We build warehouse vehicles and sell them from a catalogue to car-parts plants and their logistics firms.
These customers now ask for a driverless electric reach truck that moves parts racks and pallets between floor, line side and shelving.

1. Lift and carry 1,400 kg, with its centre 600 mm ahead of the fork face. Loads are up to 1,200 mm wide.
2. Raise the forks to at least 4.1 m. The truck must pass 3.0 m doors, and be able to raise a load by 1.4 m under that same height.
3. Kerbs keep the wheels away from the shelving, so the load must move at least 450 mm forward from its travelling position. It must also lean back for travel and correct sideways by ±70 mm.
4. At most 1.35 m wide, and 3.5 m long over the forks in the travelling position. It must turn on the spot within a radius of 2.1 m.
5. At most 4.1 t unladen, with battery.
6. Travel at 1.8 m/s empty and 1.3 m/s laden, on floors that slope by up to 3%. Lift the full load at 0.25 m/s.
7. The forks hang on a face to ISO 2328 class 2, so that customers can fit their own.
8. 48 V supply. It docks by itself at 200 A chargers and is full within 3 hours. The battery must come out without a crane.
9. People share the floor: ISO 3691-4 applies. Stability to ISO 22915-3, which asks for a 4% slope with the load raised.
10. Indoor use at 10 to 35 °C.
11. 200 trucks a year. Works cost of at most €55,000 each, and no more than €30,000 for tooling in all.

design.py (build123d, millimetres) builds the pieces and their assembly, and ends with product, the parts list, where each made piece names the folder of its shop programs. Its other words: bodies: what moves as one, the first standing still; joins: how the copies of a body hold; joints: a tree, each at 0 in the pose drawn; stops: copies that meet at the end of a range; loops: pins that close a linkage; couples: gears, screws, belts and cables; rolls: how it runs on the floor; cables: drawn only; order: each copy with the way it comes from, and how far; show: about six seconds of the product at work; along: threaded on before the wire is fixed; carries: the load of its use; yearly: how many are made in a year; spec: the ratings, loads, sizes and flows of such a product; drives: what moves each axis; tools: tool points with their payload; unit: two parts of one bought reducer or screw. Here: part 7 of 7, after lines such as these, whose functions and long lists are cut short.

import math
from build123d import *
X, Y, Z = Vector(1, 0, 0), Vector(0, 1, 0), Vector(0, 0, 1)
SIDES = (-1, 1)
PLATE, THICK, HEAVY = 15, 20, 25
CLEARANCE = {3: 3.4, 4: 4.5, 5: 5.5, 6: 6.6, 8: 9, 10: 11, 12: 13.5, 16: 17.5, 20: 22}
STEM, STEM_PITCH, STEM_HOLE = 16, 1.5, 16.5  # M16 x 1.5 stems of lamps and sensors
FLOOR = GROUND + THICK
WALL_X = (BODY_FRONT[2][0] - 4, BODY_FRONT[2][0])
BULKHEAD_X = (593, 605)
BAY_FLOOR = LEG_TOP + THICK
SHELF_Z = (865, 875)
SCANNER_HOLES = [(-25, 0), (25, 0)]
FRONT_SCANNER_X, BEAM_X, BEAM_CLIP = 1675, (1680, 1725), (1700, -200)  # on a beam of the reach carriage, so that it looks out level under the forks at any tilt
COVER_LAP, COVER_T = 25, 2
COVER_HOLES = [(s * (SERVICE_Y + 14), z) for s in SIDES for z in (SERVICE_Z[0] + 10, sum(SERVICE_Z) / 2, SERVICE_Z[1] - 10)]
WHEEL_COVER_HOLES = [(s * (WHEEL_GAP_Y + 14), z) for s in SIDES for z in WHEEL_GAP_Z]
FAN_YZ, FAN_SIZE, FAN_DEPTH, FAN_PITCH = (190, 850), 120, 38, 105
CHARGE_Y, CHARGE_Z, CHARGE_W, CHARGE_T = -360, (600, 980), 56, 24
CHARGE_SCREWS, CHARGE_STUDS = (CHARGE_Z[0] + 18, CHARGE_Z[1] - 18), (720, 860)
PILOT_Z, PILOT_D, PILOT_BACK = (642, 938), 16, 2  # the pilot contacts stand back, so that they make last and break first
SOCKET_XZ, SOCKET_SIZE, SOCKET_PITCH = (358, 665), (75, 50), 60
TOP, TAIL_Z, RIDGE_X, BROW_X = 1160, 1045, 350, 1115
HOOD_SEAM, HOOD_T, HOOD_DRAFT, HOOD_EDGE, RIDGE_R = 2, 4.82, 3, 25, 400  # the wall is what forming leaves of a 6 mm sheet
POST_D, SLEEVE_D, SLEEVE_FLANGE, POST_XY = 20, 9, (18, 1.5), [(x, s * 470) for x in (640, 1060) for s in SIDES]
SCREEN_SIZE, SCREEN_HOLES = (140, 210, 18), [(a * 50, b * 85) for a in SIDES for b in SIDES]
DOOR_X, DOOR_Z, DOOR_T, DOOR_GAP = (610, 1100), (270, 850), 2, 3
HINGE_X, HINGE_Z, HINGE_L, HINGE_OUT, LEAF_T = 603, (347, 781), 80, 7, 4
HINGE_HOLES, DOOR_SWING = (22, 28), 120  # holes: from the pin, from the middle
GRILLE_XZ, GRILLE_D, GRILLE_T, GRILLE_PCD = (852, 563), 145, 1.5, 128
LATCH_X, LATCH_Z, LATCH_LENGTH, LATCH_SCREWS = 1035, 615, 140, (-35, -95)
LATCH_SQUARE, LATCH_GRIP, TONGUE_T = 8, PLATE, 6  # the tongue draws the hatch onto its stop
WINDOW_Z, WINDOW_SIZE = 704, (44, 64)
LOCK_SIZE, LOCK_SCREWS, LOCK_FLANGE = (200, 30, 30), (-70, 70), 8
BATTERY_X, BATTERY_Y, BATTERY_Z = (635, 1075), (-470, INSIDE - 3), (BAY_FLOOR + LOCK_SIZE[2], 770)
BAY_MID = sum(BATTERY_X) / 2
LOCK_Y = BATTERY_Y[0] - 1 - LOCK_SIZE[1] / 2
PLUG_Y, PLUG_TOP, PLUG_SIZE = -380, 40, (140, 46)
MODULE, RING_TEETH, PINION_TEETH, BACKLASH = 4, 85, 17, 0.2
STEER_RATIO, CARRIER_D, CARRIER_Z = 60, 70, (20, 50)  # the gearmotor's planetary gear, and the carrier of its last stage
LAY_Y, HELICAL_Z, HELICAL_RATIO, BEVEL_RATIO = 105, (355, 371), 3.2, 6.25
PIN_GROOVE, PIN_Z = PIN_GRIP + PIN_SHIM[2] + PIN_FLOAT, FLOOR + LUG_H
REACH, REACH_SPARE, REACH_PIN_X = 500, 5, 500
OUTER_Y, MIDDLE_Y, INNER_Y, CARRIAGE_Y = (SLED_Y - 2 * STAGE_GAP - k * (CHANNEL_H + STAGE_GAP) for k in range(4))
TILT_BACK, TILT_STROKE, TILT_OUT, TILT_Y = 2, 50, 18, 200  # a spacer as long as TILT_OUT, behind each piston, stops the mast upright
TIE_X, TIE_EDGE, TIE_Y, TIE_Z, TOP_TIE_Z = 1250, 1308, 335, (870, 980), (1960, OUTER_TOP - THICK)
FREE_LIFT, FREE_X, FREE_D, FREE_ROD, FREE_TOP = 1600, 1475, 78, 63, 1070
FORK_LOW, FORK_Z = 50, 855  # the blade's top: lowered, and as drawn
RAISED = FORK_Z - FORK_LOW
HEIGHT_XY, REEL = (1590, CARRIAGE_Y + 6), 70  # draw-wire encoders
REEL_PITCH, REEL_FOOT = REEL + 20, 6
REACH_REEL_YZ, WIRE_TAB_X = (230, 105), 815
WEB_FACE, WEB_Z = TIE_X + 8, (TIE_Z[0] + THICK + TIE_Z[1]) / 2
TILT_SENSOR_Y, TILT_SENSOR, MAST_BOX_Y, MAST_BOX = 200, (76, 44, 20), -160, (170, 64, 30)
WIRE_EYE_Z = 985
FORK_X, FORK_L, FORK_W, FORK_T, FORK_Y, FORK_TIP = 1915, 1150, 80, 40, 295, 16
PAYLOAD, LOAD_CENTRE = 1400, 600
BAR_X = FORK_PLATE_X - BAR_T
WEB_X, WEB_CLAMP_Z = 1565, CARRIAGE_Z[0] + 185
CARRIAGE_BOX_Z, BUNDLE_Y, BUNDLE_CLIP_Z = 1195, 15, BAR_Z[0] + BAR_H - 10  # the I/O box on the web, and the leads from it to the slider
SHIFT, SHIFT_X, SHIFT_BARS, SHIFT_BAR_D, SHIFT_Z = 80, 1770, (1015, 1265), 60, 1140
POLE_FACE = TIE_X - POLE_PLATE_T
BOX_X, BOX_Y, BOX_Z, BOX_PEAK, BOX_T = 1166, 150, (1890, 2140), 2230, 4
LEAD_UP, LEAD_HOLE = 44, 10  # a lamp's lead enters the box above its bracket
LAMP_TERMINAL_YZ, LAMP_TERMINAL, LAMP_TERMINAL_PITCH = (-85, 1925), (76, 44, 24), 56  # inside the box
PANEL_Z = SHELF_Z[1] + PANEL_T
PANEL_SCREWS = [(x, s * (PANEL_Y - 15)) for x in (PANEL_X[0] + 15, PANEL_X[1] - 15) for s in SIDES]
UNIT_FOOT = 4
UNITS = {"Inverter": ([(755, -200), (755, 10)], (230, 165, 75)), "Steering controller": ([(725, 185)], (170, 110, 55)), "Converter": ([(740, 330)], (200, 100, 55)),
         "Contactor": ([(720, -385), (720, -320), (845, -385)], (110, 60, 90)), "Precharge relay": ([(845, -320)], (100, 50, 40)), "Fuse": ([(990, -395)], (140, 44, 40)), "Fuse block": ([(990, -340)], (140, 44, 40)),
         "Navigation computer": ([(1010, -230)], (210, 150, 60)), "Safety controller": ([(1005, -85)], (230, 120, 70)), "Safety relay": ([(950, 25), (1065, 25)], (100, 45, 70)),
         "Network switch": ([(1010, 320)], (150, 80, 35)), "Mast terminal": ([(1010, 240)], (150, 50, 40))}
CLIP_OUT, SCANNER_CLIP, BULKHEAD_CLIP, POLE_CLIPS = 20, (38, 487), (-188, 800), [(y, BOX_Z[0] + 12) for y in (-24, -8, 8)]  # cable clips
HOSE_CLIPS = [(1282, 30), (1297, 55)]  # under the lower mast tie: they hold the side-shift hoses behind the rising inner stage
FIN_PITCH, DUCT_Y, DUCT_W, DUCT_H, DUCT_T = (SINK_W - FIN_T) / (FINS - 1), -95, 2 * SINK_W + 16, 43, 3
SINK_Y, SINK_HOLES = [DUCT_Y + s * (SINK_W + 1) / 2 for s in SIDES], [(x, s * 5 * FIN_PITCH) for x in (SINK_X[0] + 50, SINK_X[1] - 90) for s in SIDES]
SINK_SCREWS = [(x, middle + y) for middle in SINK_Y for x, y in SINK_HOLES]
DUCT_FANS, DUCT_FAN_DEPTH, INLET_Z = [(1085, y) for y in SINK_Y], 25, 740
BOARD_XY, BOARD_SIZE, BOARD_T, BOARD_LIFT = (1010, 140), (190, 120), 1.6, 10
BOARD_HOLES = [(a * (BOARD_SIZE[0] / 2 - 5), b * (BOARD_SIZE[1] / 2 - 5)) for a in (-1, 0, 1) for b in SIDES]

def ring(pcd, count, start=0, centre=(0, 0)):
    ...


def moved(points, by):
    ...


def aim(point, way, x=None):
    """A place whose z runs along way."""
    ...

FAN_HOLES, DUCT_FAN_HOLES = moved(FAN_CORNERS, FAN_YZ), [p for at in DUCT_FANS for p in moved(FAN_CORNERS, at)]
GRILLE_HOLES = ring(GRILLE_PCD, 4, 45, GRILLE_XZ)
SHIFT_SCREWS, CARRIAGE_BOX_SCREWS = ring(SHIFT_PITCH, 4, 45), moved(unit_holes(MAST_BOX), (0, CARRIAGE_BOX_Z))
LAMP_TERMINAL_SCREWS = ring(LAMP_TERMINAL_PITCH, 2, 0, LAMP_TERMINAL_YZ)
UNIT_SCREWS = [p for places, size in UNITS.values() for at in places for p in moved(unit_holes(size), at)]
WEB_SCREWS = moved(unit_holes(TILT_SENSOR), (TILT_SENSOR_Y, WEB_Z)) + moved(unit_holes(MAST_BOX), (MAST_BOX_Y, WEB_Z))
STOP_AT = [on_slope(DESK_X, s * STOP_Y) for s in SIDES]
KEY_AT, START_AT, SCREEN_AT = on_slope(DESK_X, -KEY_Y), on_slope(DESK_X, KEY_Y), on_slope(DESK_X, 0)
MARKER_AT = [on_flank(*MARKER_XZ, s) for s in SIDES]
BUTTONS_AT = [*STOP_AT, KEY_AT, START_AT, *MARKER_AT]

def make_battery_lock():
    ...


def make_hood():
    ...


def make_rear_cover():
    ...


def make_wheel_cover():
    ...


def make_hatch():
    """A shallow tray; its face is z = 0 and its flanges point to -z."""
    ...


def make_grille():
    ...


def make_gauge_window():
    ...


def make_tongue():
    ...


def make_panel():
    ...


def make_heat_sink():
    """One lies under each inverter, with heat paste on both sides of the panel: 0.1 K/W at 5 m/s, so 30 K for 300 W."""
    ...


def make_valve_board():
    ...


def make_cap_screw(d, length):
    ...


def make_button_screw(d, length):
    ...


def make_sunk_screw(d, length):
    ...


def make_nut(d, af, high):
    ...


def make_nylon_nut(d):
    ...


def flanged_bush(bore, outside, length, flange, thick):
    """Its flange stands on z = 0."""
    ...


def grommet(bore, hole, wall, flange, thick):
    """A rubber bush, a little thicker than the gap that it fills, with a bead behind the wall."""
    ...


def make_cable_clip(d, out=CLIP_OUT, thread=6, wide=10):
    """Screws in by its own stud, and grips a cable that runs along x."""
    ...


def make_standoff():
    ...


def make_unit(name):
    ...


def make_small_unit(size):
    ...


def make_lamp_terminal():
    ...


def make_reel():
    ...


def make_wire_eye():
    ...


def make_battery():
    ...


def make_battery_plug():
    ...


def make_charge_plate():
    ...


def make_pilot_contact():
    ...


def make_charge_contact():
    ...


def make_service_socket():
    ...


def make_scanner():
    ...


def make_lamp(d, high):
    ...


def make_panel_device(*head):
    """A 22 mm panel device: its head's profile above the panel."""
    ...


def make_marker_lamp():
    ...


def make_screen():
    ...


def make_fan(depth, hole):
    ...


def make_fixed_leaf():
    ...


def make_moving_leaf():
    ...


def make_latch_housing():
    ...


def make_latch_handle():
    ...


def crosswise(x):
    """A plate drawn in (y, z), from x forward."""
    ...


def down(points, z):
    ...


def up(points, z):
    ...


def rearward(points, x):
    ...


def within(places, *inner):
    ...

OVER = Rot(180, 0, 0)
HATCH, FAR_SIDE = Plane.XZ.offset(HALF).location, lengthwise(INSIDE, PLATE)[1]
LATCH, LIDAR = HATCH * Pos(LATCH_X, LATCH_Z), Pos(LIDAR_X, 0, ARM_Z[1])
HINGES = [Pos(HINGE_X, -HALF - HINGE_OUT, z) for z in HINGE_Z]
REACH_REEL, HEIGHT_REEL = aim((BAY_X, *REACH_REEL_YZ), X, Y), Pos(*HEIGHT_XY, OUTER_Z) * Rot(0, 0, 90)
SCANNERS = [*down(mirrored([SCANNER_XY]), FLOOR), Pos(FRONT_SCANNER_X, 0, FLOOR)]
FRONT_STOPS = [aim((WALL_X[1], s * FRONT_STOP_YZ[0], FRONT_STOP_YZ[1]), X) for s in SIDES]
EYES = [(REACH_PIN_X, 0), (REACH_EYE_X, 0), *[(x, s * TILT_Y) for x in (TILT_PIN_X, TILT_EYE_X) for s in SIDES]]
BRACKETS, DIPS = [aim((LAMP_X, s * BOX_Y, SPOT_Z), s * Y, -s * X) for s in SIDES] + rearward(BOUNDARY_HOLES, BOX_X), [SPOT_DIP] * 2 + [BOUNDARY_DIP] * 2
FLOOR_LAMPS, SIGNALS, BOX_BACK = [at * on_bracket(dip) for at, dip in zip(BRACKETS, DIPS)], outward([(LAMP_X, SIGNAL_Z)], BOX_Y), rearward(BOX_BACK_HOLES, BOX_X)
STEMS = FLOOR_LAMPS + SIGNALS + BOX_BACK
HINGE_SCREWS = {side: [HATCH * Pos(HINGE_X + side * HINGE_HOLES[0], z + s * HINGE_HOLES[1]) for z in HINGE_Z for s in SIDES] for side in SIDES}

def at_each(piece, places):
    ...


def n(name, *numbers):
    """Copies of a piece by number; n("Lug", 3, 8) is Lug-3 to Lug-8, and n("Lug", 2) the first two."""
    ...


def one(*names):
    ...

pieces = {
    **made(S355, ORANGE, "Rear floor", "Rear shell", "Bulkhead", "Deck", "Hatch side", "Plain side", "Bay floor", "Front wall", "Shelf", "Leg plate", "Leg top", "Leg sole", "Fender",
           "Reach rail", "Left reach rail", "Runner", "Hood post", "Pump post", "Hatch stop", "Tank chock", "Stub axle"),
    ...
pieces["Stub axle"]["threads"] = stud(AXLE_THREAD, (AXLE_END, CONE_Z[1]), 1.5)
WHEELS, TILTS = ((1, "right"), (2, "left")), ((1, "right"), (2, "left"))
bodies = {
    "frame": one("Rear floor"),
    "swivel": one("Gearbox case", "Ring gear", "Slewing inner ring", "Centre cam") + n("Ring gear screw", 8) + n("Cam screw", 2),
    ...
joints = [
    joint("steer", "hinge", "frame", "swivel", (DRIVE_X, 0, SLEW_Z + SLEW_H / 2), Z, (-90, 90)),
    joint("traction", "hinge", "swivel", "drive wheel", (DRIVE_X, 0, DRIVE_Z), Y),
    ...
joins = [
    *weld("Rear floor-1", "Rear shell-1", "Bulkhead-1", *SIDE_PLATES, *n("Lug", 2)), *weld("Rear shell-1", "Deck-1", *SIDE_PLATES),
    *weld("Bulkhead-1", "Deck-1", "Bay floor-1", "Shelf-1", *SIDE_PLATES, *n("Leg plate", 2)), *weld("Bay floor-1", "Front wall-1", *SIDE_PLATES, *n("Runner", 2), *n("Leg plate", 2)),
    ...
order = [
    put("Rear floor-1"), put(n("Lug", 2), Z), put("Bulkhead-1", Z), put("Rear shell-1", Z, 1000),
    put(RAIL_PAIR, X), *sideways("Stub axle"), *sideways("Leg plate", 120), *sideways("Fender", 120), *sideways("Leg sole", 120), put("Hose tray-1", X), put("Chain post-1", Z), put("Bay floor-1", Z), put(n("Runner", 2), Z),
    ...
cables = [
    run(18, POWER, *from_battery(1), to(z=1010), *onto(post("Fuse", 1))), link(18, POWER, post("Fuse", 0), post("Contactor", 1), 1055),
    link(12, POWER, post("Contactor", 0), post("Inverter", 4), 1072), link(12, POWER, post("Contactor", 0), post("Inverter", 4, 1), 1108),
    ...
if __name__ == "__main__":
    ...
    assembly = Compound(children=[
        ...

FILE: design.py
        *at_each(grommet(5.4, LEAD_HOLE, BOX_T, 15, 2), within(BRACKETS, Pos(0, LEAD_UP))),  # Lamp grommet
        rearward([LAMP_TERMINAL_YZ], POLE_FACE)[0] * make_lamp_terminal(),  # Lamp terminal-1
        *at_each(make_button_screw(5, 16), within([crosswise(TIE_X)], *down(LAMP_TERMINAL_SCREWS, 0))),  # Terminal screw
        *at_each(make_lamp(64, 45), FLOOR_LAMPS[:2]),  # Blue spot
        *at_each(make_lamp(54, 36), SIGNALS),  # Signal lamp
        *at_each(make_lamp(50, 30), FLOOR_LAMPS[2:]),  # Boundary light
        BOX_BACK[0] * make_lamp(66, 30),  # Obstacle camera-1
        BOX_BACK[1] * make_lamp(44, 18),  # Speaker-1
        *at_each(make_nut(STEM, 19, 2.8), within(STEMS, Pos(0, 0, -BOX_T) * OVER)),  # Stem nut
        rearward([(TILT_SENSOR_Y, WEB_Z)], WEB_FACE)[0] * make_small_unit(TILT_SENSOR),  # Tilt sensor-1
        rearward([(MAST_BOX_Y, WEB_Z)], WEB_FACE)[0] * make_small_unit(MAST_BOX),  # Mast box-1
        crosswise(WEB_X + THICK) * Pos(0, CARRIAGE_BOX_Z) * make_small_unit(MAST_BOX),  # Carriage box-1
        *at_each(make_cap_screw(5, 12), rearward(WEB_SCREWS, WEB_FACE - UNIT_FOOT) + within([crosswise(WEB_X + THICK)], *down(CARRIAGE_BOX_SCREWS, UNIT_FOOT))),  # Web screw
        *at_each(make_reel(), [REACH_REEL, HEIGHT_REEL]),  # Wire encoder
        *at_each(make_cap_screw(5, 16), within([REACH_REEL, HEIGHT_REEL], *down(ring(REEL_PITCH, 2), REEL_FOOT))),  # Reel screw
        *at_each(make_wire_eye(), [*rearward([REACH_REEL_YZ], WIRE_TAB_X), aim((HEIGHT_XY[0], CARRIAGE_Y, WIRE_EYE_Z), Y)]),  # Wire eye

        Pos(0, 0, SHELF_Z[1]) * make_panel(),  # Panel-1
        *at_each(make_cap_screw(8, 20), down(PANEL_SCREWS, PANEL_Z)),  # Panel screw
        *at_each(make_heat_sink(), [Pos(0, y, SHELF_Z[1]) for y in SINK_Y]),  # Heat sink
        *at_each(make_sunk_screw(6, 20), down(SINK_SCREWS, PANEL_Z)),  # Sink screw
        *at_each(make_fan(DUCT_FAN_DEPTH, CLEARANCE[4]), up(DUCT_FANS, SHELF_Z[0] - DUCT_H)),  # Duct fan
        *at_each(make_cap_screw(4, 30), up(DUCT_FAN_HOLES, SHELF_Z[0] - DUCT_H - DUCT_FAN_DEPTH)),  # Duct fan screw
        *at_each(make_unit("Inverter"), down(UNITS["Inverter"][0], PANEL_Z)),  # Inverter
        *at_each(make_unit("Steering controller"), down(UNITS["Steering controller"][0], PANEL_Z)),  # Steering controller
        *at_each(make_unit("Converter"), down(UNITS["Converter"][0], PANEL_Z)),  # Converter
        *at_each(make_unit("Contactor"), down(UNITS["Contactor"][0], PANEL_Z)),  # Contactor
        *at_each(make_unit("Fuse"), down(UNITS["Fuse"][0], PANEL_Z)),  # Fuse
        *at_each(make_unit("Fuse block"), down(UNITS["Fuse block"][0], PANEL_Z)),  # Fuse block
        *at_each(make_unit("Navigation computer"), down(UNITS["Navigation computer"][0], PANEL_Z)),  # Navigation computer
        *at_each(make_unit("Safety controller"), down(UNITS["Safety controller"][0], PANEL_Z)),  # Safety controller
        *at_each(make_unit("Safety relay"), down(UNITS["Safety relay"][0], PANEL_Z)),  # Safety relay
        *at_each(make_unit("Precharge relay"), down(UNITS["Precharge relay"][0], PANEL_Z)),  # Precharge relay
        *at_each(make_unit("Network switch"), down(UNITS["Network switch"][0], PANEL_Z)),  # Network switch
        *at_each(make_unit("Mast terminal"), down(UNITS["Mast terminal"][0], PANEL_Z)),  # Mast terminal
        *at_each(make_cap_screw(5, 12), down(UNIT_SCREWS, PANEL_Z + UNIT_FOOT)),  # Unit screw
        *at_each(make_standoff(), down(moved(BOARD_HOLES, BOARD_XY), PANEL_Z)),  # Standoff
        Pos(*BOARD_XY, PANEL_Z + BOARD_LIFT) * make_valve_board(),  # Valve board-1
        *at_each(make_cap_screw(3, 6), down(moved(BOARD_HOLES, BOARD_XY), PANEL_Z + BOARD_LIFT + BOARD_T)),  # Board screw
        make_battery(),  # Battery-1
        Pos(BAY_MID, PLUG_Y, BATTERY_Z[1]) * make_battery_plug(),  # Battery plug-1
        Pos(BAY_MID, LOCK_Y, BAY_FLOOR) * make_battery_lock(),  # Battery lock-1
        *at_each(make_cap_screw(10, 55), down([(BAY_MID + x, LOCK_Y) for x in LOCK_SCREWS], BATTERY_Z[0] + LOCK_FLANGE)),  # Lock screw
        Pos(0, CHARGE_Y, 0) * make_charge_plate(),  # Charging plate-1
        *at_each(make_charge_contact(), [Pos(0, CHARGE_Y, z) for z in CHARGE_STUDS]),  # Charging contact
        *at_each(make_pilot_contact(), [Pos(0, CHARGE_Y, z) for z in PILOT_Z]),  # Pilot contact
        *at_each(make_cap_screw(6, 30), rearward([(CHARGE_Y, z) for z in CHARGE_SCREWS], 4 - CHARGE_T)),  # Charging screw
        HATCH * Pos(SOCKET_XZ) * make_service_socket(),  # Service socket-1
        *at_each(make_button_screw(5, 12), within([HATCH], *down(ring(SOCKET_PITCH, 2, 0, SOCKET_XZ), 4))),  # Socket screw
        *at_each(make_scanner(), SCANNERS),  # Scanner
        *at_each(make_cap_screw(6, 30), within(SCANNERS, *up(SCANNER_HOLES, -THICK))),  # Scanner screw
        *at_each(make_cable_clip(6), [*[aim((SCANNER_CLIP[0], s * SCANNER_CLIP[1], FLOOR), Z, X - s * Y) for s in SIDES], *[aim((POLE_FACE, *at), -X, Z) for at in POLE_CLIPS], aim((*BEAM_CLIP, FLOOR), Z, Y)]),  # Cable clip
        *at_each(make_cable_clip(10), [aim((BULKHEAD_X[0], *BULKHEAD_CLIP), -X, Z), aim((BAR_X, BUNDLE_Y, BUNDLE_CLIP_Z), -X, Z), *[aim((*at, TIE_Z[0]), -Z, Y) for at in HOSE_CLIPS]]),  # Mast cable clip

        make_hood(),  # Hood-1
        *at_each(flanged_bush(6.4, SLEEVE_D, HOOD_T, *SLEEVE_FLANGE), down(POST_XY, TOP)),  # Hood sleeve
        *at_each(make_button_screw(6, 16), down(POST_XY, TOP + SLEEVE_FLANGE[1])),  # Hood screw
        *at_each(make_panel_device((30, 0), (30, 14), (22, 14), (22, 20), (40, 22), (40, 30), (26, 36), (0, 37)), STOP_AT + FRONT_STOPS),  # Stop button
        KEY_AT * make_panel_device((30, 0), (30, 8), (24, 16), (0, 16)),  # Key switch-1
        START_AT * make_panel_device((30, 0), (30, 10), (24, 10), (24, 12), (0, 12)),  # Start button-1
        *at_each(make_marker_lamp(), MARKER_AT),  # Marker lamp
        *at_each(make_nut(22, 27, 6), within(BUTTONS_AT, Pos(0, 0, 0.03 - HOOD_T) * OVER) + within(FRONT_STOPS, Pos(0, 0, WALL_X[0] - WALL_X[1]) * OVER)),  # Panel nut
        SCREEN_AT * make_screen(),  # Screen-1
        *at_each(make_cap_screw(4, 12), within([SCREEN_AT], *up(SCREEN_HOLES, -HOOD_T))),  # Screen screw
        crosswise(-COVER_T) * make_rear_cover(),  # Rear cover-1
        crosswise(-COVER_T) * make_wheel_cover(),  # Wheel cover-1
        *at_each(make_button_screw(6, 12), rearward(COVER_HOLES + WHEEL_COVER_HOLES, -COVER_T)),  # Cover screw
        crosswise(0) * Pos(FAN_YZ) * make_fan(FAN_DEPTH, 4),  # Fan-1
        *at_each(make_button_screw(4, 12), rearward(FAN_HOLES, -COVER_T)),  # Fan screw
        HATCH * make_hatch(),  # Hatch-1
        *at_each(make_fixed_leaf(), HINGES),  # Fixed leaf
        *at_each(make_moving_leaf(), HINGES),  # Moving leaf
        *at_each(make_button_screw(5, 16), within(HINGE_SCREWS[-1] + HINGE_SCREWS[1], Pos(0, 0, LEAF_T))),  # Hinge screw
        *at_each(make_nylon_nut(5), within(HINGE_SCREWS[1], Pos(0, 0, -DOOR_T) * OVER)),  # Hinge nut
        HATCH * Pos(GRILLE_XZ) * make_grille(),  # Grille-1
        *at_each(make_button_screw(4, 10), within([HATCH], *down(GRILLE_HOLES, GRILLE_T))),  # Grille screw
        *at_each(make_nylon_nut(4), within([HATCH], *up(GRILLE_HOLES, -DOOR_T))),  # Grille nut
        HATCH * Pos(LATCH_X, WINDOW_Z) * make_gauge_window(),  # Gauge window-1
        LATCH * make_latch_housing(),  # Latch housing-1
        LATCH * make_latch_handle(),  # Latch handle-1
        *at_each(make_button_screw(4, 8), within([LATCH], *up([(0, z) for z in LATCH_SCREWS], -DOOR_T))),  # Latch screw
        LATCH * Pos(0, 0, -LATCH_GRIP - TONGUE_T) * make_tongue(),  # Tongue-1
        LATCH * Pos(0, 0, -LATCH_GRIP - TONGUE_T) * OVER * make_button_screw(6, 10),  # Tongue screw-1
    ])


product = {
    "name": "Cabless reach-truck AGV", "yearly": 200, "pieces": pieces, "bodies": bodies, "joins": joins, "joints": joints, "cables": cables, "order": order,
    "stops": [{"joint": "hatch", "at": 0, "between": one("Hatch", "Hatch stop")}, {"joint": "hatch", "at": DOOR_SWING, "between": one("Moving leaf", "Fixed leaf")},
              {"joint": "tilt", "at": 0, "between": one("Tilt barrel", "Tilt rod")}, {"joint": "reach", "at": 0, "between": one("Reach side", "Buffer")}, {"joint": "reach", "at": REACH, "between": ["Reach roller-2", "Rail end-1"]},
              {"joint": "free lift", "at": -RAISED, "between": one("Carriage side", "Inner foot")}, {"joint": "free lift", "at": FREE_LIFT - RAISED, "between": ["Roller-11", "Rail stop-1"]}],
    "loops": [{"between": [f"{side} tilt rod", "outer mast"], "at": [*EYES[k + 3], PIN_Z], "axis": [0, 1, 0]} for k, side in TILTS],
    "couples": [{"follows": "pinion", "drive": "steer", "ratio": -RING_TEETH / PINION_TEETH, "between": one("Pinion", "Ring gear")},
                {"follows": "steering rotor", "drive": "pinion", "ratio": STEER_RATIO, "between": one("Steering rotor", "Steering shaft"), "unit": True},
                {"follows": "layshaft", "drive": "traction", "ratio": BEVEL_RATIO, "between": one("Gearbox layshaft", "Gearbox output"), "unit": True},
                {"follows": "traction rotor", "drive": "layshaft", "ratio": -HELICAL_RATIO, "between": one("Gearbox input", "Gearbox layshaft"), "unit": True},
                {"follows": "inner stage", "drive": "mast lift", "ratio": 1, "cable": True},  # by leaf chains
                {"follows": "crosshead", "drive": "free lift", "ratio": 0.5, "cable": True}],  # the crosshead leads, and its chains double its stroke
    "rolls": {"along": [1, 0, 0], "wheels": [["traction", "Drive tyre-1"], ["right wheel", "Load tyre-1"], ["left wheel", "Load tyre-2"]], "driven_by": "traction"},
    # Cylinders are rated at 160 bar, and peak at the relief valve's 180; the lifts at 130, and at their own relief's 140. Their brakes are load-holding valves
    # The tilt's two cylinders share their hoses, as do the mast's two rams; each rating is that of the pair, and one is named
    # One valve section feeds both lifts, and the free-lift ram goes first because it needs less pressure; they are listed as two drives
    "drives": [{"joint": "traction", "by": one("Traction stator", "Traction rotor"), "rated": 530, "peak": 1300, "speed": 670, "brake": True, "with": "steer"},
               {"joint": "steer", "by": one("Steering motor", "Steering rotor"), "rated": 450, "peak": 800, "speed": 45},
               {"joint": "reach", "by": one("Reach barrel", "Reach rod"), "rated": 20000, "peak": 22600, "speed": 150, "brake": True},
               {"joint": "tilt", "by": one("Tilt barrel", "Tilt rod"), "rated": 32000, "peak": 36000, "speed": 1.5, "brake": True},
               {"joint": "mast lift", "by": one("Lift barrel", "Lift plunger"), "rated": 41000, "peak": 44500, "speed": 150, "brake": True},
               {"joint": "free lift", "by": one("Free-lift barrel", "Free-lift plunger"), "rated": 20000, "peak": 21800, "speed": 300, "brake": True},
               {"joint": "side shift", "by": one("Shift barrel", "Shift rod"), "rated": 23500, "peak": 26500, "speed": 50, "brake": True}],
    # At full reach this payload leaves 650 kg m against tipping, and 450 kg on the drive wheel. At the top, with 50 mm of mast flex, it stands on 4.9% (ISO 22915-3 asks 4%); drawn in, on 16%
    "tools": [{"on": "Fork-1", "at": [FORK_X + LOAD_CENTRE, 0, FORK_Z], "payload_kg": PAYLOAD}],
    "carries": [{"on": n("Fork", 2), "newtons": round(PAYLOAD * 9.81)}],
    "show": [{"move": {"steer": 40}, "seconds": 0.5}, {"move": {"steer": 0}, "seconds": 0.5}, {"move": {"traction": 240, "free lift": -780}, "seconds": 1},
             {"move": {"reach": REACH}, "seconds": 0.8}, {"move": {"free lift": FREE_LIFT - RAISED, "tilt": -TILT_BACK}, "seconds": 1},
             {"move": {"mast lift": 1000, "side shift": SHIFT}, "seconds": 1.1}, {"move": {"mast lift": 0, "side shift": 0, "tilt": 0}, "seconds": 1},
             {"move": {"reach": 0, "free lift": 0, "traction": 0}, "seconds": 1}],
    "spec": {"grams": 3200000, "volts": 48,
             "loads": [{"on": "Fork-1", "newtons": round(PAYLOAD * 9.81 / 2), "way": [0, 0, -1], "at": [FORK_X + LOAD_CENTRE, -FORK_Y, FORK_Z]}]},
}
